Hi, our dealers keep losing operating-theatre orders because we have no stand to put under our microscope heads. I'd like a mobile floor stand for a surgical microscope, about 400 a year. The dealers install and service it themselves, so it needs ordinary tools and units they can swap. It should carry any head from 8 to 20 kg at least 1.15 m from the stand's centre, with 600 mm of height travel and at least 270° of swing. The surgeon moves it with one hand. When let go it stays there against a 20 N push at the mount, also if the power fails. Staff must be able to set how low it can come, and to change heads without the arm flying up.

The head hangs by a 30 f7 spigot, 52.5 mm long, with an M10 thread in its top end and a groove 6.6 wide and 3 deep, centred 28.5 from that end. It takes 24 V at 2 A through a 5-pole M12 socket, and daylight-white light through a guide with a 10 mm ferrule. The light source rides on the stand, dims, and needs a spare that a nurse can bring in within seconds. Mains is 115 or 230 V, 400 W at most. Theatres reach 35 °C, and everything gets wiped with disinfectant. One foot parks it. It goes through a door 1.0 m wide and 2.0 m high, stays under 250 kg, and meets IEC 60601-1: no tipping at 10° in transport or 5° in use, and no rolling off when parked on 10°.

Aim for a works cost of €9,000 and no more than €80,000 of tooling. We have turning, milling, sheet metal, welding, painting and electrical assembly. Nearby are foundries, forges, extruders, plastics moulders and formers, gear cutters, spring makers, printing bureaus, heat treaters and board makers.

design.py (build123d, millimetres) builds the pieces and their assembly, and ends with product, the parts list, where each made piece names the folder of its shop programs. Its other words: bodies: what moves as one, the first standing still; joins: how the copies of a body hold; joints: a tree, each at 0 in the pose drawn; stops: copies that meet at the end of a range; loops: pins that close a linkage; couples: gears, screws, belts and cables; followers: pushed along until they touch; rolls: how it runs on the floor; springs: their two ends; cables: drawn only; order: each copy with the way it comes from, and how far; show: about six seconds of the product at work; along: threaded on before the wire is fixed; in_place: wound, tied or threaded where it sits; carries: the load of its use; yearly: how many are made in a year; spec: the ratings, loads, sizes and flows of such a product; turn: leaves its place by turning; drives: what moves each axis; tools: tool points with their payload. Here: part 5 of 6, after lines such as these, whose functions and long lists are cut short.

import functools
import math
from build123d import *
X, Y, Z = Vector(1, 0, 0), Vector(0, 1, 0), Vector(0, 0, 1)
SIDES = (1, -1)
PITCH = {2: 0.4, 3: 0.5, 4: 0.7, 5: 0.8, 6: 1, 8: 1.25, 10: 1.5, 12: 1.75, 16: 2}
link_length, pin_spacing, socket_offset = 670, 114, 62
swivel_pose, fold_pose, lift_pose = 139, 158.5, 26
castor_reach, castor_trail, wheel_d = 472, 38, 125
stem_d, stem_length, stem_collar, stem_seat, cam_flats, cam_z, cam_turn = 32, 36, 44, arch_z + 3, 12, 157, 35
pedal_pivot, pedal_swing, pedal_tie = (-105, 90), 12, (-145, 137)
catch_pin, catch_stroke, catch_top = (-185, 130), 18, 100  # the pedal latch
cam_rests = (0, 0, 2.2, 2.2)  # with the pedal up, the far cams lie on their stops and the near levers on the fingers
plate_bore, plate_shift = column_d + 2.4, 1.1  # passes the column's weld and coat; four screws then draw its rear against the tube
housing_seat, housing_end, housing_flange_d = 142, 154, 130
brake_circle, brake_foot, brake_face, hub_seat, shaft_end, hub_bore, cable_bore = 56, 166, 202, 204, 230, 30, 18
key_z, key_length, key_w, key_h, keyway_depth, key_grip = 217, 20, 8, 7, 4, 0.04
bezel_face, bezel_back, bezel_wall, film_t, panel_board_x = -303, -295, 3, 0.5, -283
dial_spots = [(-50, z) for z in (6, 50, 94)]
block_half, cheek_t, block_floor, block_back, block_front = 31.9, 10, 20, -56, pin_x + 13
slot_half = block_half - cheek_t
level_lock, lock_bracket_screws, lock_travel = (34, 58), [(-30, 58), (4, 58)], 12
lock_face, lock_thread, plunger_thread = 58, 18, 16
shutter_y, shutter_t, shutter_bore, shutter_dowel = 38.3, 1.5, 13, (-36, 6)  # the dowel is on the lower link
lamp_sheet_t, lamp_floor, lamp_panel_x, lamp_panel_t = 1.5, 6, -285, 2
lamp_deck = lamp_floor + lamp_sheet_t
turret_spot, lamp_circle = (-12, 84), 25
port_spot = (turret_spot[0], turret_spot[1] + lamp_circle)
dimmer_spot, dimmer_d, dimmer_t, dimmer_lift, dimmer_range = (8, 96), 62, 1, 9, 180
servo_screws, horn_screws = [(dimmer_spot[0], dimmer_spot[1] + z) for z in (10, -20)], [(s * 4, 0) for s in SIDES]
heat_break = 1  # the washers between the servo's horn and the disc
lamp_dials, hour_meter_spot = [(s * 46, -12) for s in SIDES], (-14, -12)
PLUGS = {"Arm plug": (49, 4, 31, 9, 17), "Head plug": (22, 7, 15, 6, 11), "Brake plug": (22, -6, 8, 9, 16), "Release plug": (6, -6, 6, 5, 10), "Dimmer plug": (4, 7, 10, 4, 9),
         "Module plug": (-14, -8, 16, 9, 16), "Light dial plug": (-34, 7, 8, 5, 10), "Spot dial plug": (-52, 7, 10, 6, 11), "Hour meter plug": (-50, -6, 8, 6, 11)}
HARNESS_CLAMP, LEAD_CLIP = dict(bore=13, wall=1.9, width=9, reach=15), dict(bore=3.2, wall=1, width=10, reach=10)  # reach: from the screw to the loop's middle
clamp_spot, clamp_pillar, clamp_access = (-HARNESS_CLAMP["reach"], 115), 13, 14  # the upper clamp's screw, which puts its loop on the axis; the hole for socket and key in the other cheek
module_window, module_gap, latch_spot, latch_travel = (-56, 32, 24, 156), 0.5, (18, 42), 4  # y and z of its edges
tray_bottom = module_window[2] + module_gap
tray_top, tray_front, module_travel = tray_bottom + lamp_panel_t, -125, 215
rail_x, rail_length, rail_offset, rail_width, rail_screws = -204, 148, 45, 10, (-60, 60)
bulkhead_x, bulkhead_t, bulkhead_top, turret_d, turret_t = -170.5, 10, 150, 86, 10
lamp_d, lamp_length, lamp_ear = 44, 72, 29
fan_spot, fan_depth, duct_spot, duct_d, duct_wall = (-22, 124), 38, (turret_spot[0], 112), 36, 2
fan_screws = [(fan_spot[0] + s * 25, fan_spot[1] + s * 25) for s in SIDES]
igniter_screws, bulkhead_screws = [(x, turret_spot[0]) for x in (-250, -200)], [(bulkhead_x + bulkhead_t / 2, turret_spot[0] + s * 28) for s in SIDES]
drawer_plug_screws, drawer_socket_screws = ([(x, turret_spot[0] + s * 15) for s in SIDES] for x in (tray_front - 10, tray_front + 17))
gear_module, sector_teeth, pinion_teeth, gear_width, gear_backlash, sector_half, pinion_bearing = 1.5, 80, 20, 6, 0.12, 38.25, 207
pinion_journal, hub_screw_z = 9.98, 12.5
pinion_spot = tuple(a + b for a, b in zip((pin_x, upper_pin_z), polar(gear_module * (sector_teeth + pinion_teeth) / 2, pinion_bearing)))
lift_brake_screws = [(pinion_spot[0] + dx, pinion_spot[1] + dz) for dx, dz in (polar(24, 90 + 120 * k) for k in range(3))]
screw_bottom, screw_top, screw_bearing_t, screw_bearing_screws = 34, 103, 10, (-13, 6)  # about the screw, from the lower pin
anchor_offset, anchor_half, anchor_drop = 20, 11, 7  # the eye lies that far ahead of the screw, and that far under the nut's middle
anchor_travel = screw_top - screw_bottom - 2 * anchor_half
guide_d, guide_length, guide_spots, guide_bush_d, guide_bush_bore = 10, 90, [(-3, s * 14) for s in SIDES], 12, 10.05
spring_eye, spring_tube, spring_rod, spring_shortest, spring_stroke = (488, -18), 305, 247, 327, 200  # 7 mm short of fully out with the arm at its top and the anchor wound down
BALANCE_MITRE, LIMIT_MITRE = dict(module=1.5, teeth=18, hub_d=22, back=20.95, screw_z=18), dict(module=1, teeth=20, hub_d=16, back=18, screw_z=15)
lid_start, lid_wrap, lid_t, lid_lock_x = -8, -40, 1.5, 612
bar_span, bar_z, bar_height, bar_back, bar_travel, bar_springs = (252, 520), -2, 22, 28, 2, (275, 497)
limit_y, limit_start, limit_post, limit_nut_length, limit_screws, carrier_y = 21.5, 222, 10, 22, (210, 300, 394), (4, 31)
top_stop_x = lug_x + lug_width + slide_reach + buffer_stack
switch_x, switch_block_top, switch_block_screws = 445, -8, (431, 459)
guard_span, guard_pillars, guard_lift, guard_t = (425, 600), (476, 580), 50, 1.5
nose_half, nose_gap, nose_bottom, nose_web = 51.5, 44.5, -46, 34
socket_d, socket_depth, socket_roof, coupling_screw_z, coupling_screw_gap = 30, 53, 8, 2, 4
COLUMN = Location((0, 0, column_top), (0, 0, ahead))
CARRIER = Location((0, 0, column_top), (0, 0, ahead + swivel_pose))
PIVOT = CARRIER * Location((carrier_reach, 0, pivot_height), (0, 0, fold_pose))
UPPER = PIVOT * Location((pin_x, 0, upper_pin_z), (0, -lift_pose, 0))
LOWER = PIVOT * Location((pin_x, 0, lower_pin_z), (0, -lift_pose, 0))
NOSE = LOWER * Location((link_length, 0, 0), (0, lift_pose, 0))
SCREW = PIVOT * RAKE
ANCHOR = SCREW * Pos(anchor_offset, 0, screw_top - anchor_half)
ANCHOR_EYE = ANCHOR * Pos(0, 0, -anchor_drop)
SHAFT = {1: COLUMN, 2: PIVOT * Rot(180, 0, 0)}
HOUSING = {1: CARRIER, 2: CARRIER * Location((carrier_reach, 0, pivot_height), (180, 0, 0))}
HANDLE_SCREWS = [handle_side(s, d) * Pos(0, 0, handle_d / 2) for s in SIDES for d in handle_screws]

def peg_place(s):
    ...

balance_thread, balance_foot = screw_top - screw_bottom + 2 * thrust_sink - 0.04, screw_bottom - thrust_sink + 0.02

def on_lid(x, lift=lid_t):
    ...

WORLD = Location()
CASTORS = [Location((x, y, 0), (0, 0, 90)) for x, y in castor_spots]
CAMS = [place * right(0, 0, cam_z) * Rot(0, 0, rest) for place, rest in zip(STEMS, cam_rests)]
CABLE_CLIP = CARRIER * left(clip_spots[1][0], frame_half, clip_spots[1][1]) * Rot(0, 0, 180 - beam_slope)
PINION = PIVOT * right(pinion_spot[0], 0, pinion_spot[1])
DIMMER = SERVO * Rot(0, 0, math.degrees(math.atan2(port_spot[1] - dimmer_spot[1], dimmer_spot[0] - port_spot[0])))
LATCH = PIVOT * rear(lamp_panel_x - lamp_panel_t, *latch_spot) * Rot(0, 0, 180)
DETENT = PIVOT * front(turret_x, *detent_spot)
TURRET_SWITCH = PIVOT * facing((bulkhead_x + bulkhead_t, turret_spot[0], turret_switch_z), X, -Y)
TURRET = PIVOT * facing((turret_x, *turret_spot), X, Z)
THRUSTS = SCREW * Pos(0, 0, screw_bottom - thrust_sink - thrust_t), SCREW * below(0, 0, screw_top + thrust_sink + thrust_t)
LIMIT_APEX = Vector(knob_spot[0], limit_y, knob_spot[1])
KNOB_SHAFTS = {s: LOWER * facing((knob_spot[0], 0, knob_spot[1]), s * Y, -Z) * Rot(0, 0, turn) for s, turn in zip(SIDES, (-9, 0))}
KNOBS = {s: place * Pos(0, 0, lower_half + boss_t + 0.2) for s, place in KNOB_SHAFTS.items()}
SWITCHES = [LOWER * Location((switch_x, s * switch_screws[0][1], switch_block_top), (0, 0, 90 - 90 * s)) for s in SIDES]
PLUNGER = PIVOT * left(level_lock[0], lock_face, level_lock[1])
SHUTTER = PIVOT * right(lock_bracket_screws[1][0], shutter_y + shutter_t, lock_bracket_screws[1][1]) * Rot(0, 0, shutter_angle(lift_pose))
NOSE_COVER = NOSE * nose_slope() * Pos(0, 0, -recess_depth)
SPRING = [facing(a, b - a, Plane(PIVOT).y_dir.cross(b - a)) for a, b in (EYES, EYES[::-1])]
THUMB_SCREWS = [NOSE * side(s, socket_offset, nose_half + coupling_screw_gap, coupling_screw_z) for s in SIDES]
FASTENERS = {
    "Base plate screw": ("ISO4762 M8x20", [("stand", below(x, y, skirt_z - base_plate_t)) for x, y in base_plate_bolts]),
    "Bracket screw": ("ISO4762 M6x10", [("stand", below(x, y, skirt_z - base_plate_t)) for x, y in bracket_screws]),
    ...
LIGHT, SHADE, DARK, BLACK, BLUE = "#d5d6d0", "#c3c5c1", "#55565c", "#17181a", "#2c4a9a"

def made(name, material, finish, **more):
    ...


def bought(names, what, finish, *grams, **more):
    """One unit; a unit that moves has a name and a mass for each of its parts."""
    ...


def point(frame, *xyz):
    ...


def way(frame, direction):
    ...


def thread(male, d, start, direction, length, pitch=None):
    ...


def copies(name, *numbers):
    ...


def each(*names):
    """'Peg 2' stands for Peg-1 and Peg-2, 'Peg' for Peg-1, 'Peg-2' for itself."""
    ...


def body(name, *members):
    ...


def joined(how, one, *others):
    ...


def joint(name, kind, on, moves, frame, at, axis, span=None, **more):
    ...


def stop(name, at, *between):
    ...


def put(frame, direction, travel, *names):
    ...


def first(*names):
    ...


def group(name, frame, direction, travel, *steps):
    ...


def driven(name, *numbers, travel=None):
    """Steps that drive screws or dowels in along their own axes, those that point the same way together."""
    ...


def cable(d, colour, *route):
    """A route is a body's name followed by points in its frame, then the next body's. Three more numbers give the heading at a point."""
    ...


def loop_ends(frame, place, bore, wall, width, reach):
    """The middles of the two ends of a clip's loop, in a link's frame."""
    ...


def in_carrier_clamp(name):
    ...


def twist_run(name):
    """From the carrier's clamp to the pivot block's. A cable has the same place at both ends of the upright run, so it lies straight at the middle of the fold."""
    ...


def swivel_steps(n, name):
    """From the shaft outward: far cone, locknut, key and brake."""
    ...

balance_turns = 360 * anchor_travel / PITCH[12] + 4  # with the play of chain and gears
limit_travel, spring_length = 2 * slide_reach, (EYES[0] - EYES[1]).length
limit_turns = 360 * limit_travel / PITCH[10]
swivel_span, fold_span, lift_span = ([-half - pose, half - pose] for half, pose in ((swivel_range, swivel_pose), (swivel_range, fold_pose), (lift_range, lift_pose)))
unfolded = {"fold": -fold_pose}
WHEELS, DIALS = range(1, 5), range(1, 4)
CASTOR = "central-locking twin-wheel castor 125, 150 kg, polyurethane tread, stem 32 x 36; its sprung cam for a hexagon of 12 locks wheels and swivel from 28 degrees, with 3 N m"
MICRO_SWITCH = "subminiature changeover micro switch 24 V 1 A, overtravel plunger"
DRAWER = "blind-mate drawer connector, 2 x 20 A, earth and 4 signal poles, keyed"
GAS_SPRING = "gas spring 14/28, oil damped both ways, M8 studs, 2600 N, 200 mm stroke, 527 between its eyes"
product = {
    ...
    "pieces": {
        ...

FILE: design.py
        **made("Vent strip", "ABS V0", BLACK + " plastic"),
        **made("Pivot block", "aluminium 6063-T6", SHADE + " paint"),
        **made("Pinion shaft", "steel C45", "blackened steel"),
        **made("Screw bearing", "phosphor bronze", "bronze"),
        **made("Balance screw", "steel C45", "blackened steel", threads=[thread(True, 12, (0, 0, 0), Z, balance_thread)]),
        **made("Anchor", "phosphor bronze", "bronze", threads=[thread(False, 12, (-anchor_offset, 0, anchor_half), -Z, 2 * anchor_half)]),
        **made("Countershaft", "phosphor bronze", "bronze"),
        **made("Lock bracket", "aluminium 6061-T6", "aluminium"),
        **made("Shutter hub", "phosphor bronze", "bronze"),
        **made("Shutter", "stainless steel 304", "stainless steel"),
        **made("Lamp chassis", "galvanised steel DX51D", "zinc steel"),
        **made("Lamp panel", "aluminium 5052-H32", LIGHT + " paint"),
        **made("Tie rod", "aluminium 6061-T6", "aluminium"),
        **made("Dimmer disc", "stainless steel 304", "stainless steel"),
        **made("Filter holder", "aluminium 6061-T6", "aluminium"),
        **made("Arm board", "FR4", "green plastic"),
        **made("Module rail", "acetal (POM)", BLACK + " plastic"),
        **made("Module tray", "aluminium 5052-H32", SHADE + " paint"),
        **made("Bulkhead", "phenolic laminate", "#6b4226 plastic"),
        **made("Lamp duct", "ASA", BLACK + " plastic"),
        **made("Turret", "phenolic laminate", "#6b4226 plastic"),
        **made("Turret shaft", "phenolic laminate", "#6b4226 plastic"),
        **made("Turret knob", "acetal (POM)", BLACK + " plastic"),
        **made("Left lamp cover", "ABS V0", LIGHT + " plastic"),
        **made("Right lamp cover", "ABS V0", LIGHT + " plastic"),
        **made("Cover block", "aluminium 6061-T6", "aluminium"),
        **made("Lamp strap", "aluminium 5052-H32", "aluminium"),
        **made("Upper link", "aluminium 6063-T6", LIGHT + " paint"),
        **made("Upper pin", "bearing steel 100Cr6", "steel"),
        **made("Sector", "steel C45", "blackened steel"),
        **made("Sector leaf", "alloy steel 42CrMo4", "blackened steel"),
        **made("Sector sleeve", "free-cutting steel 11SMnPb30", "blackened steel"),
        **made("Pin spacer", "free-cutting steel 11SMnPb30", "blackened steel"),
        **made("Clevis", "aluminium 6061-T6", "aluminium"),
        **made("Stop lug", "aluminium 6061-T6", "aluminium"),
        **made("Duct lid", "aluminium 5052-H32", LIGHT + " paint"),
        **made("Lower link", "aluminium 6063-T6", SHADE + " paint"),
        **made("Lower pin", "bearing steel 100Cr6", "steel"),
        **made("Bearing tube", "free-cutting steel 11SMnPb30", "blackened steel"),
        **made("Knob boss", "aluminium 6061-T6", LIGHT + " paint"),
        **made("Knob shaft", "steel C45", "blackened steel"),
        **made("Balance knob", "acetal (POM)", LIGHT + " plastic"),
        **made("Limit knob", "acetal (POM)", LIGHT + " plastic"),
        **made("Limit carrier", "aluminium 6061-T6", "aluminium"),
        **made("Limit screw", "steel C45", "blackened steel", threads=[thread(True, 10, (0, 0, 0), Z, top_stop_x - limit_start - 0.1)]),
        **made("Limit nut", "phosphor bronze", "bronze", threads=[thread(False, 10, (0, 0, 0), Z, limit_nut_length)]),
        **made("Release bar", "acetal (POM)", BLACK + " plastic"),
        **made("Bar spring", "stainless steel 304", "stainless steel"),
        **made("Switch block", "acetal (POM)", BLACK + " plastic"),
        **made("Cable guard", "stainless steel 304", "stainless steel"),
        **made("Nose", "aluminium 6061-T6", LIGHT + " paint"),
        **made("Nose pin", "bearing steel 100Cr6", "steel"),
        **made("Nose cover", "aluminium 5052-H32", "#e4e4dc paint"),
        **bought("Castor stem, Castor cam", CASTOR, "zinc steel", 350, 30),
        **bought("Castor body, Castor wheels", CASTOR, "#9a9ca0 plastic", 420, 560),
        **bought("Pedal latch, Pedal latch plunger", "push-push latch with return spring, latching at 16.5 of 18 mm, holds 1 kN", "zinc steel", 230, 130),
        **bought("Column bearing cone, Column bearing cup", "tapered roller bearing 32010 X, 50 x 80 x 20", "steel", 230, 140),
        **bought("Elbow bearing cone, Elbow bearing cup", "tapered roller bearing 32008 X, 40 x 68 x 19", "steel", 170, 100),
        **bought("Column locknut", "self-locking shaft nut KM10, M50 x 1.5", "steel", 140, threads=[thread(False, 50, (0, 0, 0), Z, 11, 1.5)]),
        **bought("Elbow locknut", "self-locking shaft nut KM8, M40 x 1.5", "steel", 85, threads=[thread(False, 40, (0, 0, 0), Z, 9, 1.5)]),
        **bought("Column grease shield", "Nilos ring 32010 XAV", "zinc steel", 7),
        **bought("Elbow grease shield", "Nilos ring 32008 XAV", "zinc steel", 5),
        **bought("Brake shim", "shims DIN 988 30 x 42, picked for an air gap of 0.35", "steel", 5),
        **bought("Brake key", "parallel key DIN 6885 A 8 x 7 x 20", "steel", 8),
        **bought("Brake pillar", "hexagon standoff M6 x 12, male and female", "zinc steel", 8, threads=[thread(True, 6, (0, 0, 0), -Z, 10), thread(False, 6, (0, 0, brake_foot - housing_end), -Z, 9)]),
        **bought("Swivel brake magnet", "permanent magnet brake 36 Nm, 24 V 26 W", "zinc steel", 1200),
        **bought("Swivel brake armature", "permanent magnet brake 36 Nm, 24 V 26 W", "zinc steel", 450, threads=[thread(False, 6, (25, 0, key_z + 3), -X, 6.7)]),
        **bought("Drag springs", "cup springs DIN 2093, 10 x 5.2 x 0.5, two nests of three, 1000 N", "blackened steel", 2, material="spring steel"),
        **bought("Cable clip", "P-clip 3.2", "black plastic", 1),
        **bought("Harness clamp", "rubber-lined steel P-clamp DIN 3016, 13 x 9", "zinc steel", 5),
        **bought("Clamp pillar", f"hexagon standoff M4 x {clamp_pillar}, male and female", "zinc steel", 4, threads=[thread(True, 4, (0, 0, 0), -Z, 8), thread(False, 4, (0, 0, clamp_pillar), -Z, 10)]),
        **bought("Chassis grommet", "grommet for a 24 hole in 2 sheet", "black rubber", 1, material="rubber"),
        **bought("Lamp grommet", "grommet for a 24 hole in 1.5 sheet", "black rubber", 1, material="rubber"),
        **bought("Floor grommet", "grommet for a 14 hole in 1.5 sheet", "black rubber", 1, material="rubber"),
        **bought("Window grommet", "grommet strip for 1.5 sheet, 78 long", "black rubber", 1, material="rubber"),
        **bought("Cover plug", "snap-in blanking plug for a 22 hole", LIGHT + " plastic", 3),
        **bought("Transformer", "toroidal isolating transformer 115/230 V 400 VA, potted centre, with inrush limiter (NTC 20 ohm, 5 A), thermal cut-out and secondary fuse T2A", "black plastic", 3900, threads=[thread(False, 6, (0, 0, 0), Z, 22)]),
        **bought("Power supply", "medical power supply 230 V to 24 V 6.3 A", "aluminium", 520),
        **bought("Lamp supply", "xenon lamp power supply 230 V, 180 W", "aluminium", 900),
        **bought("Mains inlet", "power entry module IEC 60320 C14, 250 V 6 A, with filter, 115/230 V selector, two fuses (T4A at 115 V, T2A at 230 V) and insulating boot", "black plastic", 70),
        **bought("Mains switch", "two-pole rocker switch and circuit breaker 250 V 6 A, snap-in, with insulating boot", "#1f7a3c plastic", 30),
        **bought("Bonding pin", "equipotential pin DIN 42801, M6", "chrome", 12, threads=[thread(True, 6, (0, 0, 0), -Z, 12)]),
        **bought("Earth lug", "toothed earth lug M6, crimped", "brass", 2),
        **bought("Panel socket", "round panel socket, 8 poles, M18 x 1", "chrome", 22, threads=[thread(True, 18, (0, 0, 0), -Z, 20, 1)]),
        **bought("Socket nut", "panel nut M18 x 1", "chrome", 4, threads=[thread(False, 18, (0, 0, 0), Z, 3, 1)]),
        **bought("Display", "graphic LCD module 5 V", "#38423a plastic", 70),
        **bought("Panel key", "sealed tact key 12 x 12 with cap", "#8d9096 plastic", 3),
        **bought("Encoder, Encoder shaft", "rotary encoder with detents, 6 mm D shaft", "zinc steel", 4, 3),
        **bought("Block bearing, Nose bearing", "drawn cup needle bearing HK1210", "steel", 5, 5),
        **bought("Side shim", "shim ring DIN 988 16 x 22 x 1, picked at assembly from 0.5 to 1.5", "steel", 1.4),
        **bought("Thrust washer", "sintered bronze thrust washer 16 x 22 x 2", "bronze", 2.5),
        **bought("Thrust bearing outer ring, Thrust bearing inner ring", "thrust ball bearing F8-16M, 8 x 16 x 5", "steel", 2.5, 1.5),
        **bought("Anchor bush", f"PTFE-lined plain bush 10 x 12 x 20, burnished to {guide_bush_bore} after pressing", "steel", 5),
        **bought("Lift brake magnet", "permanent magnet brake 9 Nm, 24 V 18 W, face mounted", "zinc steel", 350,
                 threads=[thread(False, 4, (x - pinion_spot[0], z - pinion_spot[1], -slot_half), Z, 12) for x, z in lift_brake_screws]),
        **bought("Lift brake armature", "permanent magnet brake 9 Nm, 24 V 18 W, face mounted", "zinc steel", 130,
                 threads=[thread(False, 5, way * 11 + Z * hub_screw_z, -way, 6) for way in (X, Y)]),
        **bought("Guide rod", "hardened dowel ISO 8734 10 x 90", "steel", 55),
        **bought("Balance screw gear", "stock mitre gear m1.5 z18, bore 8", "steel", 28, threads=[thread(False, 4, (11, 0, BALANCE_MITRE["screw_z"]), -X, 7)]),
        **bought("Countershaft gear", "stock mitre gear m1.5 z18, bore 15", "steel", 19),
        **bought("Limit knob gear", "hardened stock mitre gear m1 z20, bore 8", "steel", 13, threads=[thread(False, 4, (8, 0, LIMIT_MITRE["screw_z"]), -X, 4)]),
        **bought("Limit screw gear", "hardened stock mitre gear m1 z20, bore 6", "steel", 15, threads=[thread(False, 4, (8, 0, LIMIT_MITRE["screw_z"]), -X, 5)]),
        **bought("Knob sprocket", "sprocket 03C z16, bore 8", "steel", 22, threads=[thread(False, 4, (8.5, 0, 7), -X, 4.5)]),
        **bought("Chain", "bush chain 03C, 98 links with a connecting link, 1.8 kN", "steel", 35),
        **bought("Level lock", "index plunger with rest position, hardened pin 8 with a coned end, stroke 12, M16 x 1.5", "blackened steel", 42, threads=[thread(True, 16, (0, 0, 0), -Z, plunger_thread, 1.5)]),
        **bought("Level lock knob", "index plunger with rest position, hardened pin 8 with a coned end, stroke 12, M16 x 1.5", BLACK + " plastic", 45),
        **bought("Turret bush", "flanged plain bush 10 x 12 x 4", "black plastic", 1),
        **bought("Turret washer", "wave spring washer 10.5 x 20 x 0.5, 60 N", "blackened steel", 1, material="spring steel"),
        **bought("Xenon lamp", "ceramic xenon lamp 180 W in a cartridge with 0.035 m2 of fins, an insulating shell, an anode ear for M4 and a cathode ear for M3, for 5 l/s of forced air", "aluminium", 190),
        **bought("Lamp stud", "press-in brass stud M3 with a flat silvered head", "brass", 2, threads=[thread(True, 3, (0, 0, turret_t - 0.5), Z, 9.5)]),
        **bought("Anode stud", "press-in brass stud M4 with a flat silvered head", "brass", 3, threads=[thread(True, 4, (0, 0, turret_t - 0.5), Z, 9.5)]),
        **bought("Anode nut", "knurled brass terminal nut M4, 12 across", "brass", 3, threads=[thread(False, 4, (0, 0, 0), Z, 6.9)]),
        **bought("Lamp contact", "spring contact pin 20 A, M6, pressed in 2 of its 3 mm with 8 N", "brass", 5, threads=[thread(True, 6, (0, 0, -10.5), Z, 10)]),
        **bought("Thermal cut-out", "air probe thermal cut-out 75 C +-3 K, 24 V 1 A, M6", "brass", 5, threads=[thread(True, 6, (0, 0, 0), -Z, 8)]),
        **bought("Turret switch, Turret switch plunger", MICRO_SWITCH, "black plastic", 2, 0.2),
        **bought("Earth stud", "self-clinching flush-head stud M4 x 10", "zinc steel", 1, threads=[thread(True, 4, (0, 0, 0), Z, 8)]),
        **bought("Detent", "ball plunger M6, 20 N, with thread-locking patch", "stainless steel", 2, threads=[thread(True, 6, (0, 0, -15), Z, 14.85)]),
        **bought("Detent ball", "ball plunger M6, 20 N, with thread-locking patch", "stainless steel", 0.2),
        **bought("Module latch, Module latch bolt", "snap-in slide latch with a sprung bolt, 4 mm", "#45474d plastic", 4, 3),
        **bought("Drawer plug", DRAWER, "black plastic", 14, threads=[thread(False, 3, (x, y, tray_top), Z, 7.5) for x, y in drawer_plug_screws]),
        **bought("Drawer socket", DRAWER, "black plastic", 30, threads=[thread(False, 4, (x, y, lamp_deck), Z, 10) for x, y in drawer_socket_screws]),
        **bought("Dimmer servo", "micro servo 5 V 0.5 A, metal gears, 0.2 N m, 180 degrees", "black plastic", 13, threads=[thread(False, 2, (0, z - dimmer_spot[1], 0), -Z, 4) for _, z in servo_screws]),
        **bought("Dimmer servo horn", "micro servo 5 V 0.5 A, metal gears, 0.2 N m, 180 degrees", "aluminium", 2, threads=[thread(False, 2, (x, y, dimmer_lift - heat_break), -Z, 3) for x, y in horn_screws]),
        **bought("Dimmer washer", "insulating washer M2, PEEK, 1 thick", "#b9a27c plastic", 0.1),
        **bought("Heat filter", "hot mirror 20 x 1.1, borosilicate, passes 420 to 690 nm", "clear", 0.8, material="glass"),
        **bought("Filter washer", "PTFE washer 3.2 x 7 x 0.5", "white plastic", 0.03),
        **bought("Light guide port", "flanged light guide socket, with a collet for a 6 mm guide", "aluminium", 12, threads=[thread(False, 3, (0, s * 13, 0), Z, 6) for s in SIDES]),
        **bought("Fan", "fan 60 x 60 x 38, 24 V 6 W, 6 l/s at 130 Pa, with locked-rotor signal", "black plastic", 130, threads=[thread(False, 4, (y - fan_spot[0], z - fan_spot[1], 0), Z, fan_depth) for y, z in fan_screws]),
        **bought("Igniter", "potted xenon igniter 180 W", "black plastic", 170, threads=[thread(False, 3, (x, y, tray_top), Z, 8) for x, y in igniter_screws]),
        **{name: {"bought": f"keyed header and plug {kind}", "finish": "#e8e4d8 plastic", "grams": 2} for name, kind in zip(PLUGS, (
            "Micro-Fit 2 x 9", "JST XH 5", "JST VH 2", "JST PH 2", "JST EH 3", "JST VH 4", "JST PH 3", "JST XH 3", "JST XH 2"))},
        **bought("Potentiometer", "potentiometer 10 k, 6 mm D shaft", "zinc steel", 9, threads=[thread(True, 7, (0, 0, 0), Z, 7, 0.75)]),
        **bought("Potentiometer shaft", "potentiometer 10 k, 6 mm D shaft", "zinc steel", 3),
        **bought("Potentiometer nut", "panel nut M7 x 0.75", "zinc steel", 1, threads=[thread(False, 7, (0, 0, 0), Z, 2, 0.75)]),
        **bought("Hour meter", "lamp hour meter 24 V, snap-in", "black plastic", 10),
        **{name: {"bought": f"hexagon standoff M4 x {length}, male and female", "finish": "zinc steel", "grams": length / 3,
                  "threads": [thread(True, 4, (0, 0, 0), -Z, 5), thread(False, 4, (0, 0, length), -Z, 10)]} for name, length in (("Cover pillar", 45), ("Lid pillar", 30), ("Bar stop", 30), ("Guard pillar", guard_lift))},
        **bought("Gas spring cylinder", GAS_SPRING, BLACK + " paint", 650, threads=[thread(True, 8, (0, 0, 20), -Z, 10)]),
        **bought("Gas spring rod", GAS_SPRING, "chrome", 290, threads=[thread(True, 8, (0, 0, 20), -Z, 10)]),
        **bought("Spring eye", "screw-on eye M8, bore 8", "zinc steel", 22, threads=[thread(False, 8, (0, 0, 20), -Z, 12)]),
        **bought("Limit buffer", "polyurethane buffer ring 10.5 x 20 x 4, 90 Shore A", "black rubber", 1, material="TPU"),
        **bought("Lid lock", "coin-slot cover screw M4 x 22", "black plastic", 4, threads=[thread(True, 4, (0, 0, 0), -Z, 22)]),
        **bought("Lid buffer", "rubber sleeve 4 x 9 x 16", "black rubber", 1, material="rubber"),
        **bought("Limit bush", "sintered bronze bush 6 x 12 x 10", "bronze", 6),
        **bought("Release switch, Release switch plunger", MICRO_SWITCH, "black plastic", 2, 0.2),
        **bought("Head socket", "round panel socket M12 x 1, 5 poles, 4 A", "chrome", 10, threads=[thread(True, 12, (0, 0, 0), -Z, 12, 1)]),
        **bought("Light guide coupling", "light guide coupling M14 x 1, with a collet for a 6 mm guide and a ball latch for a 10 mm ferrule", "stainless steel", 14, threads=[thread(True, 14, (0, 0, 0), -Z, 12, 1)]),
        **bought("Coupling screw", "knurled thumb screw M6 x 40", "#c0281e plastic", 14, threads=[thread(True, 6, (0, 0, 0), -Z, 40)]),
        **bought("Mounting screw", "shoulder screw ISO 7379 12 x 10, M10, class 12.9", "blackened steel", 34, threads=[thread(True, 10, (0, 0, -10), -Z, 16)]),
        **bought("Mounting washer", "sintered bronze thrust washer 12 x 18 x 1.5", "bronze", 2),
        **{name: {"bought": what} for name, what in (("Pedal clip", "DIN6799 8"), ("Knob clip", "DIN6799 7"), ("Pin clip", "DIN6799 9"), ("Lamp nut", "DIN466 M3"),
                                                     ("Arm board standoff", "STANDOFF M3x8"), ("Earth washer", "ISO7089 M4"), ("Earth nut", "ISO4032 M4"), ("Board standoff", "STANDOFF M3x12"), ("Bonding nut", "ISO4032 M6"),
                                                     ("Chassis nut", "CLINCH M4"), ("Lamp earth nut", "CLINCH M4"), ("Inlet nut", "CLINCH M3"), ("Lamp chassis nut", "CLINCH M3"), ("Bezel insert", "INSERT M4x4"),
                                                     ("Probe insert", "INSERT M6x5"), ("Buffer washer", "ISO7089 M10"), ("Pinion bearing outer ring", "BEARING 6900"), ("Pinion bearing inner ring", "BEARING 6900"))},
        **{name: {"bought": kind} for name, (kind, _) in FASTENERS.items()},
    },
    "bodies": {
        **body("stand", "Base"),
        **{f"castor {k}": copies("Castor body", k) for k in WHEELS},
        **{f"wheels {k}": copies("Castor wheels", k) for k in WHEELS},
        **{f"castor lock {k}": each(f"Castor shaft-{k}", f"Castor lever-{k}", f"Castor cam-{k}", f"Lever screw-{k}") for k in WHEELS},
        **body("pedal", "Pedal", "Pedal pin-2", "Pedal clip-3", "Pedal clip-4"),
        **body("pedal latch", "Pedal latch plunger"),
        **body("carrier", "Carrier frame", "Column housing", "Elbow housing", "Column stop", "Elbow stop", "Column bearing cup 2", "Elbow bearing cup 2", "Swivel brake magnet 2", "Drag stem 2", "Drag pad 2", "Drag springs 2",
               "Cable clip", "Harness clamp-1", "Chassis", "Transformer", "Power supply", "Lamp supply", "Earth washer 2", "Board standoff 4", "Control board", "Connector panel", "Mains inlet", "Mains switch",
               "Bonding pin", "Earth lug", "Bonding nut", "Panel socket 2", "Socket nut 2", "Bezel", "Keypad film", "Panel board", "Display", "Panel key 4", "Encoder 3", "Left carrier cover",
               "Right carrier cover", "Bumper", "Vent strip 2", "Cover plug", "Chassis nut 8", "Chassis grommet", "Inlet nut 2", "Bezel insert 2", "Brake pillar 8", "Legend film", "Carrier strap"),
        **{f"panel knob {k}": copies("Encoder shaft", k) + copies("Panel knob", k) + copies("Dial screw", k) for k in DIALS},
        **body("pivot", "Pivot block", "Elbow shaft", "Elbow bearing cone 2", "Elbow grease shield", "Elbow locknut", "Stop key-2", "Brake shim-2", "Brake key-2", "Swivel brake armature-2", "Block bearing 4", "Pinion bearing outer ring 2",
               "Thrust washer 4", "Lift brake magnet", "Screw bearing 2", "Thrust bearing outer ring 2", "Guide rod 2", "Lock bracket", "Shutter hub", "Level lock", "Lamp chassis", "Lamp panel", "Tie rod 2",
               "Light guide port", "Filter holder", "Heat filter", "Filter washer 2", "Dimmer servo", "Arm board standoff 3", "Arm board", *PLUGS, "Module rail 2", "Drawer socket", "Potentiometer 2", "Potentiometer nut 2", "Hour meter", "Cover pillar 4",
               "Left lamp cover", "Right lamp cover", "Cover block 4", "Lamp strap", "Lamp chassis nut 2", "Lamp earth nut", "Earth washer-3", "Lamp grommet", "Floor grommet", "Window grommet", "Clamp pillar", "Harness clamp-2"),
        **{f"lamp knob {k}": copies("Potentiometer shaft", k) + copies("Lamp knob", k) + copies("Dial screw", len(DIALS) + k) for k in (1, 2)},
        **body("dimmer", "Dimmer disc", "Dimmer washer 2", "Dimmer servo horn"),
        **body("lamp module", "Module tray", "Drawer plug", "Module latch", "Fan", "Lamp duct", "Igniter", "Bulkhead", "Lamp contact 2", "Probe insert", "Thermal cut-out", "Detent", "Turret bush", "Turret washer",
               "Turret switch", "Earth stud", "Earth washer-4", "Earth nut"),
        **body("turret switch", "Turret switch plunger"),
        **body("module latch", "Module latch bolt"),
        **body("turret", "Turret", "Turret shaft", "Turret knob", "Lamp stud 2", "Anode stud 2", "Xenon lamp 2", "Lamp nut 2", "Anode nut 2"),
        **body("detent", "Detent ball"),
        **body("shutter", "Shutter"),
        **body("level lock", "Level lock knob"),
        **body("pinion", "Pinion shaft", "Lift brake armature", "Pinion bearing inner ring 2"),
        **body("countershaft", "Countershaft", "Countershaft gear"),
        **body("balance screw", "Balance screw", "Balance screw gear", "Thrust bearing inner ring 2"),
        **body("anchor", "Anchor", "Anchor bush 2"),
        **body("upper link", "Upper link", "Upper pin", "Pin clip 2", "Sector", "Sector leaf", "Sector sleeve", "Pin spacer", "Side shim", "Clevis", "Stop lug", "Lid pillar", "Duct lid", "Lid lock", "Lid buffer", "Bearing tube-1", "Nose bearing 2"),
        **body("spring cylinder", "Gas spring cylinder", "Spring eye-1"),
        **body("spring rod", "Gas spring rod", "Spring eye-2"),
        **body("lower link", "Lower link", "Lower pin", "Pin clip-3", "Pin clip-4", "Limit buffer-2", "Buffer washer-2", "Bearing tube-2", "Nose bearing-3", "Nose bearing-4", "Knob boss 2", "Chain", "Limit carrier", "Limit bush", "Bar spring 2", "Bar stop",
               "Switch block", "Release switch 2", "Guard pillar 2", "Cable guard"),
        **body("balance knob", "Balance knob", "Knob shaft-2", "Knob clip-2", "Knob sprocket"),
        **body("limit knob", "Limit knob", "Knob shaft-1", "Knob clip-1", "Limit knob gear"),
        **body("limit screw", "Limit screw", "Limit screw gear"),
        **body("limit nut", "Limit nut", "Limit buffer-1", "Buffer washer-1"),
        **{f"release bar {k}": copies("Release bar", k) for k in (1, 2)},
        **{f"release switch {k}": copies("Release switch plunger", k) for k in (1, 2)},
        **body("nose", "Nose", "Nose pin 2", "Head socket", "Light guide coupling", "Mounting washer", "Mounting screw", "Nose cover"),
        **{f"coupling screw {k}": copies("Coupling screw", k) for k in (1, 2)},
    },
    "joins": [
        *joined("weld", "Column tube", "Column foot", "Column head"),
        *joined("weld", "Handle", "Handle sleeve 4"),
        *joined("glue", "Collar", "Handle plate"),
        *joined("glue", "Base", "Hub plate"),
        *joined("press", "Column shaft", "Column bearing cone 2", "Stop key-1", "Brake key-1"),  # in each cartridge the cone under the locknut is a push fit
        *joined("press", "Elbow shaft", "Elbow bearing cone 2", "Stop key-2", "Brake key-2"),
        *joined("press", "Column housing", "Column bearing cup 2", "Column stop"),
        *joined("press", "Elbow housing", "Elbow bearing cup 2", "Elbow stop"),
        *joined("press", "Chassis", "Board standoff 4", "Chassis nut 8", "Chassis grommet"),  # grommets are buttoned into their holes
        *joined("press", "Connector panel", "Inlet nut 2"),
        *joined("press", "Bezel", "Bezel insert 2"), *joined("press", "Lamp duct", "Probe insert"),  # set with heat
        *joined("snap", "Connector panel", "Mains switch"),
        *joined("glue", "Bezel", "Keypad film", "Legend film"),
        *joined("solder", "Panel board", "Display", "Panel key 4", "Encoder 3"),
        *joined("glue", "Left carrier cover", "Bumper"),
        *joined("glue", "Left carrier cover", "Vent strip-1"), *joined("glue", "Right carrier cover", "Vent strip-2"),
        *joined("snap", "Left carrier cover", "Cover plug"),
        *joined("press", "Pivot block", "Block bearing 4", "Pinion bearing outer ring 2"),
        *joined("glue", "Pivot block", "Thrust washer 4"),
        *joined("glue", "Pinion shaft", "Pinion bearing inner ring 2"),
        *(join for k in (1, 2) for join in joined("press", f"Screw bearing-{k}", "Guide rod 2")),
        *joined("press", "Countershaft", "Countershaft gear"),
        *joined("press", "Anchor", "Anchor pin", "Anchor bush 2"),  # the bushes' bores are sized last, with a burnishing mandrel, to slide on the m6 rods
        *joined("press", "Lamp chassis", "Arm board standoff 3", "Lamp chassis nut 2", "Lamp earth nut", "Lamp grommet", "Floor grommet", "Window grommet"),
        *joined("solder", "Arm board", *PLUGS),
        *joined("snap", "Lamp panel", "Hour meter"),
        *joined("press", "Module tray", "Turret bush", "Earth stud"),
        *joined("snap", "Module tray", "Module latch"),
        *joined("glue", "Bulkhead", "Lamp duct"),
        *joined("press", "Turret", "Lamp stud 2", "Anode stud 2"),
        *joined("glue", "Left lamp cover", "Cover block 2"),
        *joined("glue", "Right lamp cover", "Cover block-3", "Cover block-4"),
        *joined("press", "Upper link", "Pin spacer", "Sector sleeve", "Bearing tube-1"),
        *joined("press", "Lower link", "Shutter dowel", "Bearing tube-2"),
        *joined("press", "Bearing tube-1", "Nose bearing 2"),
        *joined("press", "Bearing tube-2", "Nose bearing-3", "Nose bearing-4"),
        *joined("press", "Clevis", "Clevis pin"),
        *joined("press", "Limit carrier", "Limit bush", "Bush dowel"),
        *joined("glue", "Limit nut", "Limit buffer-1"),
        *joined("glue", "Limit carrier", "Limit buffer-2"),
        *(join for k in (1, 2) for join in joined("glue", f"Limit buffer-{k}", f"Buffer washer-{k}")),
    ],
    "joints": [
        joint("swivel", "hinge", "stand", "carrier", COLUMN, (0, 0, 0), Z, swivel_span, holds_by=each("Swivel brake magnet-1", "Swivel brake armature-1")),
        joint("fold", "hinge", "carrier", "pivot", PIVOT, (0, 0, 0), Z, fold_span, holds_by=each("Swivel brake magnet-2", "Swivel brake armature-2")),
        joint("lift", "hinge", "pivot", "upper link", UPPER, (0, 0, 0), -Y, lift_span, after=unfolded, holds_by=each("Lift brake magnet", "Lift brake armature")),
        joint("lower link", "hinge", "pivot", "lower link", LOWER, (0, 0, 0), -Y),
        joint("nose", "hinge", "upper link", "nose", UPPER, (link_length, 0, 0), -Y),
        joint("pinion", "hinge", "pivot", "pinion", PINION, (0, 0, 0), Z),
        joint("spring eye", "hinge", "upper link", "spring cylinder", SPRING[0], (0, 0, 0), Y),
        joint("spring stroke", "slide", "spring cylinder", "spring rod", SPRING[0], (0, 0, spring_tube), Z, [spring_shortest - spring_length, spring_shortest + spring_stroke - spring_length]),
        joint("balance knob", "hinge", "lower link", "balance knob", KNOBS[-1], (0, 0, 0), Z, [0, balance_turns]),
        joint("countershaft", "hinge", "pivot", "countershaft", LOWER, (0, 0, 0), -Y),
        joint("balance screw", "hinge", "pivot", "balance screw", SCREW, (0, 0, screw_bottom), Z),
        joint("anchor", "slide", "pivot", "anchor", ANCHOR, (0, 0, 0), -Z, [0, anchor_travel]),
        joint("limit knob", "hinge", "lower link", "limit knob", KNOBS[1], (0, 0, 0), -Z, [0, limit_turns], after={"lift": lift_span[1]}),
        joint("limit screw", "hinge", "lower link", "limit screw", LOWER, LIMIT_APEX, X),
        joint("limit nut", "slide", "lower link", "limit nut", LOWER, LIMIT_APEX, X, [0, limit_travel]),
        joint("level lock", "turn-slide", "pivot", "level lock", PLUNGER, (0, 0, 0), -Z, {"slide": [0, lock_travel], "turn": [0, 180]}, after={**unfolded, "lift": -lift_pose}, holds_by=each("Level lock", "Level lock knob")),
        joint("shutter", "hinge", "pivot", "shutter", SHUTTER, (0, 0, 0), Z),
        joint("dimmer", "hinge", "pivot", "dimmer", DIMMER, (0, 0, 0), Z, [0, dimmer_range]),
        joint("lamp module", "slide", "pivot", "lamp module", PIVOT, (rail_x, turret_spot[0], tray_bottom), -X, [0, module_travel], comes_out=True, after={"module latch": latch_travel},
              holds_by=each("Module latch bolt", "Lamp panel")),
        joint("module latch", "slide", "lamp module", "module latch", LATCH, (0, 0, -5), -X, [0, latch_travel]),
        joint("turret", "hinge", "lamp module", "turret", TURRET, (0, 0, 0), -Z, holds_by=each("Detent ball", "Turret")),
        joint("detent", "slide", "lamp module", "detent", DETENT, (0, 0, -1), -Z, [0, 1.2]),
        joint("turret switch", "slide", "lamp module", "turret switch", TURRET_SWITCH, (0, 7, 3.25), -Y, [0, bar_travel + 0.2]),
        *[joint(f"release bar {k}", "slide", "lower link", f"release bar {k}", LOWER, (switch_x, s * bar_back, bar_z), -s * Y, [0, bar_travel]) for k, s in enumerate(SIDES, 1)],
        *[joint(f"release switch {k}", "slide", "lower link", f"release switch {k}", place, (0, 7, 3.25), -Y, [0, bar_travel + 0.2]) for k, place in enumerate(SWITCHES, 1)],
        *[joint(f"coupling screw {k}", "screw", "nose", f"coupling screw {k}", place, (0, 0, 0), -Z, [-360 * 16, 360 * coupling_screw_gap], pitch=PITCH[6], comes_out=True)
          for k, place in enumerate(THUMB_SCREWS, 1)],
        *[joint(f"panel knob {k}", "hinge", "carrier", f"panel knob {k}", CARRIER, (bezel_face, *spot), X) for k, spot in enumerate(dial_spots, 1)],
        *[joint(f"lamp knob {k}", "hinge", "pivot", f"lamp knob {k}", PIVOT, (lamp_panel_x, *spot), X) for k, spot in enumerate(lamp_dials, 1)],  # stops inside the potentiometers end them at 300 degrees
        joint("pedal", "hinge", "stand", "pedal", WORLD, (0, *pedal_pivot), X, [0, pedal_swing], holds_by=each("Pedal latch", "Pedal latch plunger")),
        joint("pedal latch", "slide", "stand", "pedal latch", WORLD, (0, catch_pin[0], catch_top), -Z, [0, catch_stroke]),
        *[joint(f"castor lock {k}", "hinge", "stand", f"castor lock {k}", place, (0, 0, 0), Z, [-rest, cam_turn - rest]) for k, place, rest in zip(WHEELS, CAMS, cam_rests)],
        *[joint(f"castor {k}", "hinge", "stand", f"castor {k}", place, (0, 0, 110), Z) for k, place in enumerate(CASTORS, 1)],
        *[joint(f"wheels {k}", "hinge", f"castor {k}", f"wheels {k}", place, (castor_trail, 0, wheel_d / 2), Y) for k, place in enumerate(CASTORS, 1)],
    ],
    "stops": [
        *[stop("swivel", end, "Stop key-1", "Column stop") for end in swivel_span],
        *[stop("fold", end, "Stop key-2", "Elbow stop") for end in fold_span],
        stop("lift", lift_span[0], "Stop lug", "Buffer washer-1"), stop("lift", lift_span[1], "Stop lug", "Buffer washer-2"),
        stop("balance knob", 0, "Anchor", "Screw bearing-2"), stop("balance knob", balance_turns, "Anchor", "Screw bearing-1"),
        stop("limit knob", 0, "Limit nut", "Limit carrier"), stop("limit knob", limit_turns, "Buffer washer-1", "Stop lug"),
        stop("lamp module", 0, "Drawer plug", "Drawer socket"),
        *[stop(f"release bar {k}", end, f"Release bar-{k}", other) for k in (1, 2) for end, other in ((0, "Lower link"), (bar_travel, "Switch block"))],
        stop("pedal", 0, "Pedal", "Base"), stop("pedal", pedal_swing, "Pedal", "Base plate"),
    ],
    "loops": [{"between": ["lower link", "nose"], "at": point(NOSE, 0, 0, 0), "axis": way(NOSE, Y)},
              {"between": ["spring rod", "anchor"], "at": point(ANCHOR_EYE, 0, 0, 0), "axis": way(ANCHOR, Y)},
              {"between": ["shutter", "lower link"], "type": "slot", "at": point(LOWER, shutter_dowel[0], shutter_y + shutter_t / 2, shutter_dowel[1]), "axis": way(SHUTTER, Z), "along": way(SHUTTER, X)},
              {"between": ["pedal latch", "pedal"], "type": "slot", "at": [0, *catch_pin], "axis": [1, 0, 0], "along": [0, 1, 0]}],

    "couples": [
        {"follows": "pinion", "drive": "lift", "ratio": -sector_teeth / pinion_teeth, "between": each("Pinion shaft", "Sector")},
        {"follows": "countershaft", "drive": "balance knob", "ratio": 1, "between": each("Countershaft", "Knob sprocket"), "belt": "Chain-1"},
        {"follows": "balance screw", "drive": "countershaft", "ratio": 1, "between": each("Balance screw gear", "Countershaft gear")},
        {"follows": "anchor", "drive": "balance screw", "ratio": PITCH[12] / 360, "between": each("Anchor", "Balance screw")},
        {"follows": "limit screw", "drive": "limit knob", "ratio": -1, "between": each("Limit screw gear", "Limit knob gear")},
        {"follows": "limit nut", "drive": "limit screw", "ratio": -PITCH[10] / 360, "between": each("Limit nut", "Limit screw")},
    ],
    "followers": [*[{"joint": f"castor lock {k}", "between": each(f"Castor lever-{k}", "Pedal"), "toward": -1} for k in WHEELS],
                  {"joint": "detent", "between": each("Detent ball", "Turret", "Lamp stud 2", "Anode stud 2"), "toward": -1},
                  {"joint": "turret switch", "between": each("Turret switch plunger", "Turret"), "toward": -1},
                  *[{"joint": f"release switch {k}", "between": each(f"Release switch plunger-{k}", f"Release bar-{k}"), "toward": -1} for k in (1, 2)]],
    "springs": [{"copy": f"Bar spring-{k}", "from": ["release bar 2", point(LOWER, x, -bar_back, bar_z)], "to": ["release bar 1", point(LOWER, x, bar_back, bar_z)]} for k, x in enumerate(bar_springs, 1)],
    "rolls": {"along": [0, 1, 0], "wheels": [[f"wheels {k}", f"Castor wheels-{k}"] for k in WHEELS]},
    # Mains, 115 or 230 V, 4 A: inlet, its two fuses, breaker switch, back to the inlet's voltage selector, isolating transformer with its inrush limiter and thermal cut-out.
    # Earth: to the bonding pin and the chassis, by a wire of its own to the lamp chassis, and through the drawer connector and a lead to the stud on the module's tray.
    # 230 V isolated, 1.7 A, fused, from the transformer: the 24 V supply and the lamp supply.
    # Lamp, 14 V 13 A: lamp supply, lamp cable, drawer connector, igniter, two high-voltage leads, and the two contacts, which only the lamp at the port meets; red goes to its anode.
    # 24 V, 6.3 A, from the supply to J1 of the control board; 5.6 A at most are drawn. 5 V, 0.8 A, from U1 for processor, panel, dials and dimmer servo: it never leaves the stand.
    # Head, 24 V 2 A for its focus, zoom and spot drives: its own fuse F2, the arm cable, the head plug and the head cable to the socket in the nose.
    # Foot panel and remote, 5 V 0.1 A each: a converter of their own, U3, and a resettable fuse for each socket.
    # Swivel brakes, 1.1 A each: Q1 and Q2 by their own leads from J2 and J3. The arm cable runs from J4 to the arm board, where each lead has a keyed plug unlike any other.
    # Lift brake, 0.75 A: Q3. Fan, 0.25 A: Q4. Dimmer servo, 0.5 A: the processor's pulses on DIM, as the light dial, panel or foot panel ask; the spot dial's setting goes to the head on TX.
    # The release switches turn Q1 to Q3 on from 24 V through diodes, with or without the processor.
    # Q5 and J8 start the lamp supply and the hour meter. Their 24 V comes back through the drawer connector, the thermal cut-out and the turret switch:
    # with the module out, its air too hot or the turret off a station, the lamp is off and there is no ignition. Unless the fan signals that it turns, Q6 holds Q5 off.
    # Inputs: potentiometers and the head's keys by the arm cable; foot panel and remote sockets at J5 and J6; panel board at J7.
    # Head and remote have a serial port each, and every line to a socket has a series resistor and a clamp.
    # Black and grey cables are sheathed, and carry all the poles of their load.
    # There is no stop button: without power, all three brakes close.
    "cables": [
        cable(4, "black", "carrier", (-102, -74, -64), (-120, -76, -60), (-128, -76, -48), (-119, -75, -36), (-100, -74, -33)),
        cable(4, "black", "carrier", (-102, -61, -62), (-122, -62, -56), (-138, -66, -28), (-148, -63, -5), (-152, -49, 1)),
        cable(2.5, "#8fb339", "carrier", (-102, -66, -86), (-114, -67, -95), (-108, -68, -108), (-88, -69, -110), (-67, -69, -110)),
        cable(2.5, "#8fb339", "carrier", (-67, -69, -114), (-82, -67, -115), (-104, -60, -113), (-150, -58, -95), (-210, -56, -65), (-238, -40, -10), (-249, -14, 16), (-250, 3.8, 20)),
        cable(4, "black", "carrier", (-185, -49, 0), (-190, -60, 14), (-194, -57, 38), (-195, -45, 52), (-195, -31, 56)),
        cable(4, "black", "carrier", (-222, -22, -32), (-240, -18, -30), (-251, -2, -26), (-251, 18, -25), (-250, 36, -4), (-245, 40, 22), (-245, 40, 42)),
        cable(4, "black", "carrier", (-247, -15, 43), (-256, -20, 22), (-261, -19, -4), (-259, -4, -18), (-258, 18, -19), (-252, 38, -22), (-236, 42, -25), (-227, 30, -25)),
        cable(3, "black", "carrier", (-190, 30, 12), (-190, 39, 19), (-190, 42, 42)),
        cable(3, "black", "carrier", (-227, 30, -50), (-236, 40, -48), (-258, 36, -36), (-268, 27, -5), (-273, 24, 15), (-281.4, 24, 20)),
        cable(4, "black", "carrier", (-120, 30, -62), (-118, 50, -60), (-103, 66, -53), (-80, 69, -50)),
        cable(4, "black", "carrier", (-150, 30, -62), (-145, 52, -72), (-112, 67, -96), (-80, 69, -100)),
        cable(3, "black", "carrier", (-120, 30, 12), (-114, 42, 17), (-102, 46, 40), (-98, 44, 100), (-86, 40, 166), (-63, 28, 186), (-45.6, 20.5, 187)),
        cable(3, "black", "carrier", (-145, 30, 12), (-138, 52, 16), (-106, 72, 44), (-78, 76, 120), (-45, 72, 162), (0, 68, 168), (60, 64, 160), (130, 60, 130), (170, 56.5, 125.5), *in_carrier_clamp("brake"),
              (244, 62, 124), (269, 68, 137), (312, 53, 158), *((*end, *way(CARRIER.inverse() * CABLE_CLIP, -X)) for end in loop_ends(CARRIER, CABLE_CLIP, **LEAD_CLIP)), (373, 50, 177.5), (396.5, 46.5, 187.5), (414.6, 35.4, 196)),
        # Arm cable, lamp cable and earth lead are PUR robot cables, rated for a torsion of +-360 degrees a metre. Only the two harness clamps hold them, and nothing ties them in between.
        # Under each clamp, silicone tape fills the bundle out to 14, so that the rubber grips every cable and no twist reaches a plug or lug.
        cable(7, "grey", "carrier", (-94, 30, -25), (-91, 52, -20), (-84, 64, 10), (-78, 62, 100), (-68, 60, 155), (-38, 60, 178), (10, 60, 180), (65, 56, 168), (130, 51, 138), (170, 50.5, 133), *twist_run("arm"),
              (-8, -2.5, 141), (-27, 0, 152), (-56.5, 6, 149.5), (-87, 23, 147.5), (-110, 46.5, 127), (-125, 58.5, 81), (-131, 58, 32.6, *-Z)),
        cable(6, "black", "carrier", (-122, 55, 88), (-108, 55, 90), (-96, 60, 100), (-86, 70, 135), (-70, 72, 174), (-38, 71, 190), (10, 70, 190), (65, 64, 177), (130, 59, 144), (170, 57.5, 135), *twist_run("lamp"),
              (-6.5, 6.5, 139), (-25, 10, 151), (-55.5, 14, 151), (-74.5, 29, 144), (-81.5, 50, 123), (-74.5, 61, 80), (-67, 47.5, 46.5), (-68.5, 22, 31), (-79, -1.5, 23.5), (-100, -10, 20, *-X)),
        cable(2.5, "#8fb339", "carrier", (-106, 11, 165), (-100, 24, 168), (-85, 48, 178), (-60, 62, 187), (-38, 63, 188), (10, 62, 189), (65, 58, 177), (130, 53.3, 146), (170, 53, 139.5), *twist_run("earth"),
              (-12, 3, 134), (-31.5, 9, 142.5), (-55.5, 13, 143.5), (-68, 27, 137.5), (-69.5, 46, 119.5), (-69.5, 63.5, 76), (-78.5, 59, 29.5), (-88, 49, 9.6)),
        cable(2.5, "#8fb339", "pivot", (-91, 50, 9.6), (-93, 36, 11), (-90, 14, 11), (-100, 5, 12)),
        cable(4, "black", "pivot", (-194, 46, 31.6), (-186, 45, 47), (-140, 43, 46), (-117, 34, 26), (-112, 10, 22)),
        cable(6, "black", "lamp module", (-145, -17, 30.5), (-165, -17, 30.5), (-188, -17, 30.5)),
        *[cable(4, colour, "lamp module", *((x, turret_spot[0] + s * y, z) for x, y, z in ((-215, 14, 56.5), (-218, 22, 76), (-213, 32, 97), (-199, 30, 108), (-184, lamp_ear, 109))))
          for s, colour in zip(SIDES, ("red", "blue"))],
        cable(3, "black", "lamp module", (-145, -9, 30.5), (-168, -9, 30.5), (-179, -1, 31), (-183, 13, 33), (-200, 18, 36), (-245, 18, 66), (-260, 18, 100), (-264, 8, 112)),
        cable(3, "black", "lamp module", (-145, -4, 30), (-166, -4, 30), (-175, 3, 30), (-179, 17, 33), (-200, 24, 38), (-236, 25, 66), (-232, 24, 122), (-212, 10, 143), (-196, -6, 149), (-183, -12, 142)),
        cable(3, "black", "lamp module", (-180, -11, 142), (-176, -10, 151), (-166, -10, 153), (-158, -11, 150), (-157, -12, 140.8)),
        cable(2.5, "#8fb339", "lamp module", (-145, -22, 29.5), (-168, -22, 29.5), (-177, -27, 29.5), (-179, -35, 29), (-179, -40, 28.6)),
        cable(3, "black", "pivot", (-214, 61, 25.6), (-222, 62, 42), (-256, 58, 40), (-268, 54, 18), (-268, 54, 4), (-262, 51, -7), (-264, 47, -14), (-275, 46, -12)),
        cable(3, "black", "pivot", (-232, 61, 26.6), (-238, 59, 37), (-256, 54, 33), (-265, 50, 17), (-265, 50, 4), (-254, 30, -18), (-250, -20, -22), (-260, -42, -15), (-275, -46, -12)),
        cable(3, "black", "pivot", (-230, 48, 26.6), (-238, 48, 38), (-260, 48, 35), (-270, 48.5, 17), (-270, 48.5, 4), (-258, 24, -6), (-255, -6, -11), (-267, -14, -12)),
        cable(3, "black", "pivot", (-158, 48, 31.6), (-160, 49, 70), (-148, 48, 126), (-110, 34, 144), (-78, 11, 142.5), (-50, 8, 140), (-5, 14.5, 132), (22.2, 12, 124.3)),
        cable(3, "black", "pivot", (-176, 61, 24.6), (-174, 60, 70), (-156, 54, 128), (-112, 26, 141), (-75, 8, 139.5), (-51, 4, 140.5), (-29.5, 10, 128.5), (-24.5, 11.5, 107.5), (-30, 8, 92)),
        cable(3, "black", "pivot", (-174, 48, 25.6), (-168, 42, 39), (-130, 41, 38), (-104, 30, 18), (-84, 16, 15), (-69, 2, 23), (-57, 0.5, 27.5), (-44, -1, 26), (-28, -1, 23), (-13, -8, 24), (0, -14, 24), (13, -8, 24),
              (28, 0, 24), (72, 0, 23), (100, 0, 15), (118, 0, 14), "lower link", (30, 0, -22), (150, -4, -28), (380, -4, -28), (412, -4, -13), (428, -2, -5), (440, 4, -4.75), (443, 13, -4.75)),
        cable(3, "black", "lower link", (449, 13, -4.75), (450, 0, -4.75), (449, -13, -4.75)),
        # Head cable and light guide arch in the pivot block and hang in a shallow loop over the cable guard; lowering the arm draws on these, and leaves 20 mm of slack
        *[cable(6, colour, "pivot", *start, (45, 12 * s, 176), (72, 12 * s, 172), (92, 12 * s, 163), "upper link", (0, 12 * s, 15), (60, 12 * s, 14), (340, 14 * s, 13), (420, 24 * s, 14), (456, 24 * s, 4), (478, 24 * s, -22),
                (506, 24 * s, -54), (548, 24 * s, -68), (590, 26 * s, -60), "nose", (-20, 28 * s, 82), (10, 28 * s, 70), (32, 28 * s, 36), (44, 28 * s, 0), (45, 28 * s, -22), (45, 28 * s, end))
          for s, colour, end, start in ((1, "grey", nose_bottom + 12, [(-158, 61, 26.6), (-155, 60, 66), (-140, 53, 124), (-109.5, 35, 159), (-78, 7.5, 156), (-48.5, 6.5, 157), (14, 10, 167)]),  # head cable
                                        (-1, "black", nose_bottom + 6, [(block_back, *port_spot), (-36, *port_spot), (-16, -12, 117), (-2, -12, 142), (16, -12, 166)]))],  # light guide
    ],
    "order": [
        *first("Base"),
        *put(WORLD, Z, 20, "Hub plate"), *group("column", WORLD, Z, 40, first("Column tube"), put(WORLD, -Z, 30, "Column foot"), put(WORLD, Z, 30, "Column head")), *driven("Column bolt"),
        *put(WORLD, -Z, 140, "Castor shaft bearing"),
        *sum((group(f"castor {k}", WORLD, -Z, 120, first(f"Castor shaft-{k}"), put(CAMS[k - 1], s * Z, 60, f"Castor lever-{k}"), driven("Lever screw", k),
                    put(CAMS[k - 1], -s * Z, 130, f"Castor stem-{k}", f"Castor cam-{k}", f"Castor body-{k}", f"Castor wheels-{k}")) for k, s in zip(WHEELS, SIDES * 2)), []),
        *driven("Stem screw", travel=70), *put(WORLD, -Z, 100, "Castor shaft keeper"), *driven("Keeper screw", travel=150),
        *group("pedal", WORLD, -Z, 160, first("Base plate"), put(WORLD, Z, 20, "Pedal bracket"), driven("Bracket screw"), put(WORLD, Z, 20, "Pedal latch", "Pedal latch plunger"), driven("Pedal latch screw"),
               put(WORLD, Z, 100, "Pedal"), put(WORLD, X, 140, "Pedal pin 2"), put(WORLD, -Y, 20, "Pedal clip 4")), *driven("Base plate screw"),
        *put(WORLD, X, 20, "Cable support-1"), *put(WORLD, -X, 20, "Cable support-2"), *driven("Support screw"),
        *put(WORLD, [(0, plate_shift, 0), (0, 0, 300)], 0, "Handle plate"), *driven("Plate screw"), *put(peg_place(1), Z, 20, "Peg 2"),
        *group("handle", WORLD, Z, 330, first("Handle"), *(put(place, Z, 30, f"Handle sleeve-{k}") for k, place in enumerate(HANDLE_SCREWS, 1))), *driven("Handle screw"), *put(WORLD, Z, 230, "Collar"),
        # Tapered bearings come apart: the cups are pressed into each housing on the bench, so no force goes through the rollers
        *put(WORLD, Z, 20, "Column shaft"), *driven("Flange screw"), *put(WORLD, Z, 225, "Column bearing cone-1"), *put(COLUMN, X, 20, "Stop key-1"),
        *group("frame", WORLD, Z, 235, first("Carrier frame"),
               group("column housing", CARRIER, Z, 140, first("Column housing"), put(HOUSING[1], -Z, 30, "Column bearing cup-1"), put(HOUSING[1], Z, 30, "Column bearing cup-2"), put(HOUSING[1], -X, 30, "Column stop")),
               group("elbow housing", CARRIER, -Z, 140, first("Elbow housing"), put(HOUSING[2], -Z, 30, "Elbow bearing cup-1"), put(HOUSING[2], Z, 30, "Elbow bearing cup-2"), put(HOUSING[2], -X, 30, "Elbow stop")), driven("Housing screw"),
               put(CARRIER, Y, 20, "Cable clip"), driven("Clip screw", 1)),
        *swivel_steps(1, "Column"),
        *group("arm", WORLD, Z, 245, first("Elbow shaft"), put(SHAFT[2], Z, 225, "Elbow bearing cone-1"), put(PIVOT, X, 20, "Stop key-2"),
               put(PIVOT, Z, 20, "Pivot block"), driven("Block bolt", travel=170),
               put(PIVOT, Y, 20, "Block bearing-1", "Block bearing-3"), put(PIVOT, -Y, 20, "Block bearing-2", "Block bearing-4"),
               put(PIVOT, Y, 20, "Thrust washer-1", "Thrust washer-3"), put(PIVOT, -Y, 20, "Thrust washer-2", "Thrust washer-4"),
               put(PIVOT, [(0, -1.8, 0), (0, 0, 110)], 0, "Lift brake magnet", "Lift brake armature"), driven("Lift brake screw"),
               *(put(PIVOT, s * Y, 20, f"Pinion bearing outer ring-{k}", f"Pinion bearing inner ring-{k}") for k, s in enumerate(SIDES, 1)),
               # The gas spring goes in charged: with the anchor wound down and the upper link 7 degrees above its top, before the stop lug is on, it is fully out, and its clevis is screwed on without force.
               # To change it, take off the lamp covers, draw the lower nose pin, swing the lower link down and the upper one as far up, unscrew the clevis, and turn the spring out of its two eyes.
               group("anchor", PIVOT, X, 70, first("Balance screw"), group("nut", SCREW, Z, 40, first("Anchor"), put(SCREW, Z, 30, "Anchor bush 2")),
                     *(put(place, -Z, 40, f"Thrust bearing outer ring-{k}", f"Thrust bearing inner ring-{k}") for k, place in enumerate(THRUSTS, 1)), put(SCREW, Z, 20, "Screw bearing-2"), put(SCREW, -Z, 30, "Screw bearing-1"),
                     put(SCREW, Z, 100, "Guide rod 2"), put(SCREW, -Z, 20, "Balance screw gear"), driven("Gear screw", 1), put(SPRING[1], Z, 30, "Spring eye-2"), driven("Anchor pin"),
                     put(SPRING[1], Z, 30, "Gas spring cylinder", "Gas spring rod"), put(SPRING[1], Z, 30, "Spring eye-1"), put(UPPER, X, 30, "Clevis"), driven("Clevis pin")), driven("Screw bearing screw"),
               group("upper link", UPPER, Z, 150, first("Upper link"), put(UPPER, -Y, 20, "Sector sleeve"), group("spacer", UPPER, -Y, 20, first("Pin spacer"), put(UPPER, Y, 20, "Side shim")),
                     put(UPPER, Y, 20, "Sector"), driven("Sector screw"), put(UPPER, Y, 20, "Sector leaf"), driven("Leaf screw"),
                     put(UPPER, Y, 100, "Bearing tube-1"), put(UPPER, Y, 20, "Nose bearing-1"), put(UPPER, -Y, 20, "Nose bearing-2"), put(UPPER, Z, 30, "Lid pillar")),
               put(UPPER, Y, 100, "Upper pin"), put(UPPER, -X, 20, "Pin clip 2"), driven("Clevis screw"), put(UPPER, -Z, 90, "Stop lug"), driven("Lug screw"),
               put(PIVOT, -Y, 80, "Pinion shaft"), driven("Lift hub screw", travel=90),
               group("lower link", PIVOT, [(0, 0, -14), (150, 0, -150)], 0, first("Lower link"), driven("Shutter dowel"), put(LOWER, -Y, 12, "Release bar-1"), put(LOWER, Y, 12, "Release bar-2"),
                     group("switches", LOWER, Z, 130, first("Switch block"), *(put(LOWER, Z, 20, f"Release switch-{k}", f"Release switch plunger-{k}") for k in (1, 2)), driven("Switch screw")),
                     put(LOWER, Z, 130, "Bar stop"),
                     group("limiter", LOWER, Z, 130, first("Limit carrier"), put(LOWER, Z, 40, "Limit nut"), put(LOWER, Z, 40, "Limit buffer 2"), put(LOWER, Z, 40, "Buffer washer 2"), put(LOWER, X, 230, "Limit screw"), put(LOWER, X, 30, "Limit bush"), driven("Bush dowel"),
                           put(LOWER, -X, 20, "Limit screw gear"), driven("Gear screw", 3)), driven("Floor screw"), put(LOWER, Z, 110, "Bar spring-2"),
                     [{**put(LOWER, Z, 110, "Bar spring-1")[0], "turn": {"at": point(LOWER, bar_springs[0], 0, bar_z), "axis": way(LOWER, Z), "angle": 90}}],
                     put(LOWER, Z, 90, "Guard pillar 2"), put(LOWER, Z, 40, "Cable guard"), driven("Guard screw"),
                     put(LOWER, Y, 100, "Bearing tube-2"), put(LOWER, Y, 20, "Nose bearing-3"), put(LOWER, -Y, 20, "Nose bearing-4"),
                     put(LOWER, Y, 30, "Knob boss-1"), put(LOWER, -Y, 30, "Knob boss-2"), driven("Boss screw"),
                     put(LOWER, -Y, 15, "Limit knob gear"), put(LOWER, Y, 60, "Knob shaft-1"), put(KNOB_SHAFTS[1], -X, 15, "Knob clip-1"), driven("Gear screw", 2),
                     put(LOWER, Z, 80, "Knob sprocket"), put(LOWER, -Y, 60, "Knob shaft-2"), put(KNOB_SHAFTS[-1], -X, 15, "Knob clip-2"), driven("Gear screw", 4)),
               group("countershaft", PIVOT, [(2, 0, -10), (-15, 0, -60)], 0, first("Countershaft"), put(PIVOT, Y, 20, "Countershaft gear")),
               put(LOWER, Y, 100, "Lower pin"), put(LOWER, -X, 20, "Pin clip-3", "Pin clip-4"), [{"put": ["Chain-1"], "in_place": "opened"}],
               put(NOSE, X, 80, "Nose"), put(NOSE, Y, 110, "Nose pin 2"), driven("Nose pin screw")),
        *swivel_steps(2, "Elbow"),
        *put(NOSE, -Z, 20, "Head socket", "Light guide coupling"), *put(NOSE, Y, 50, "Coupling screw-1"), *put(NOSE, -Y, 50, "Coupling screw-2"),
        *put(NOSE, Z, 70, "Mounting washer"), *put(NOSE, Z, 90, "Mounting screw"), *driven("Securing screw", travel=50), *put(NOSE_COVER, Z, 20, "Nose cover"), *driven("Nose cover screw"),
        *put(LOWER, -Y, 20, "Balance knob"), *put(LOWER, Y, 20, "Limit knob"), *driven("Knob screw"),
        *put(UPPER, Z, 30, "Lid buffer"), *put(UPPER, (X + Z).normalized(), 60, "Duct lid"), *driven("Lid screw"), *put(UPPER * on_lid(lid_lock_x), Z, 30, "Lid lock"),
        *group("lamp chassis", PIVOT, -X, 40, first("Lamp chassis"), put(PIVOT, X, 10, "Lamp chassis nut 2"), put(PIVOT, -X, 10, "Lamp grommet", "Window grommet"), put(PIVOT, Z, 10, "Floor grommet"),
               put(PIVOT, -Z, 20, "Lamp earth nut", "Arm board standoff 3"), put(PIVOT, Z, 20, "Earth washer-3"), driven("Earth screw", 3), put(PIVOT, X, 20, "Light guide port"), driven("Port screw"),
               put(PIVOT, X, 30, "Dimmer servo", "Dimmer servo horn"), driven("Servo screw"), put(PIVOT, -X, 20, "Dimmer washer 2"), put(PIVOT, -X, 20, "Dimmer disc"), driven("Dimmer screw"),
               group("filter", PIVOT, -X, 30, first("Filter holder"), put(PIVOT, -X, 20, "Heat filter"), put(PIVOT, -X, 20, "Filter washer 2"), driven("Filter screw")), driven("Holder screw"),
               group("arm board", PIVOT, Z, 40, first("Arm board"), put(PIVOT, Z, 20, *PLUGS)), driven("Arm board screw"), put(PIVOT, -X, 20, "Tie rod 2"), driven("Front tie screw")),
        *driven("Lamp wall screw"),
        # The harness is threaded through the elbow shaft, and both its clamps are closed with the arm stretched out, at the middle of the fold, and each cable lying untwisted; the light guide is laid afterwards
        *put(PIVOT, -Y, 70, "Clamp pillar"), *put(CARRIER, Y, 20, "Harness clamp-1"), *put(PIVOT, Z, 70, "Harness clamp-2"), *driven("Clip screw", 2), *driven("Clip screw", 3, travel=50),
        *put(PIVOT, Z, 40, "Module rail 2", "Drawer socket"), *driven("Rail screw"),
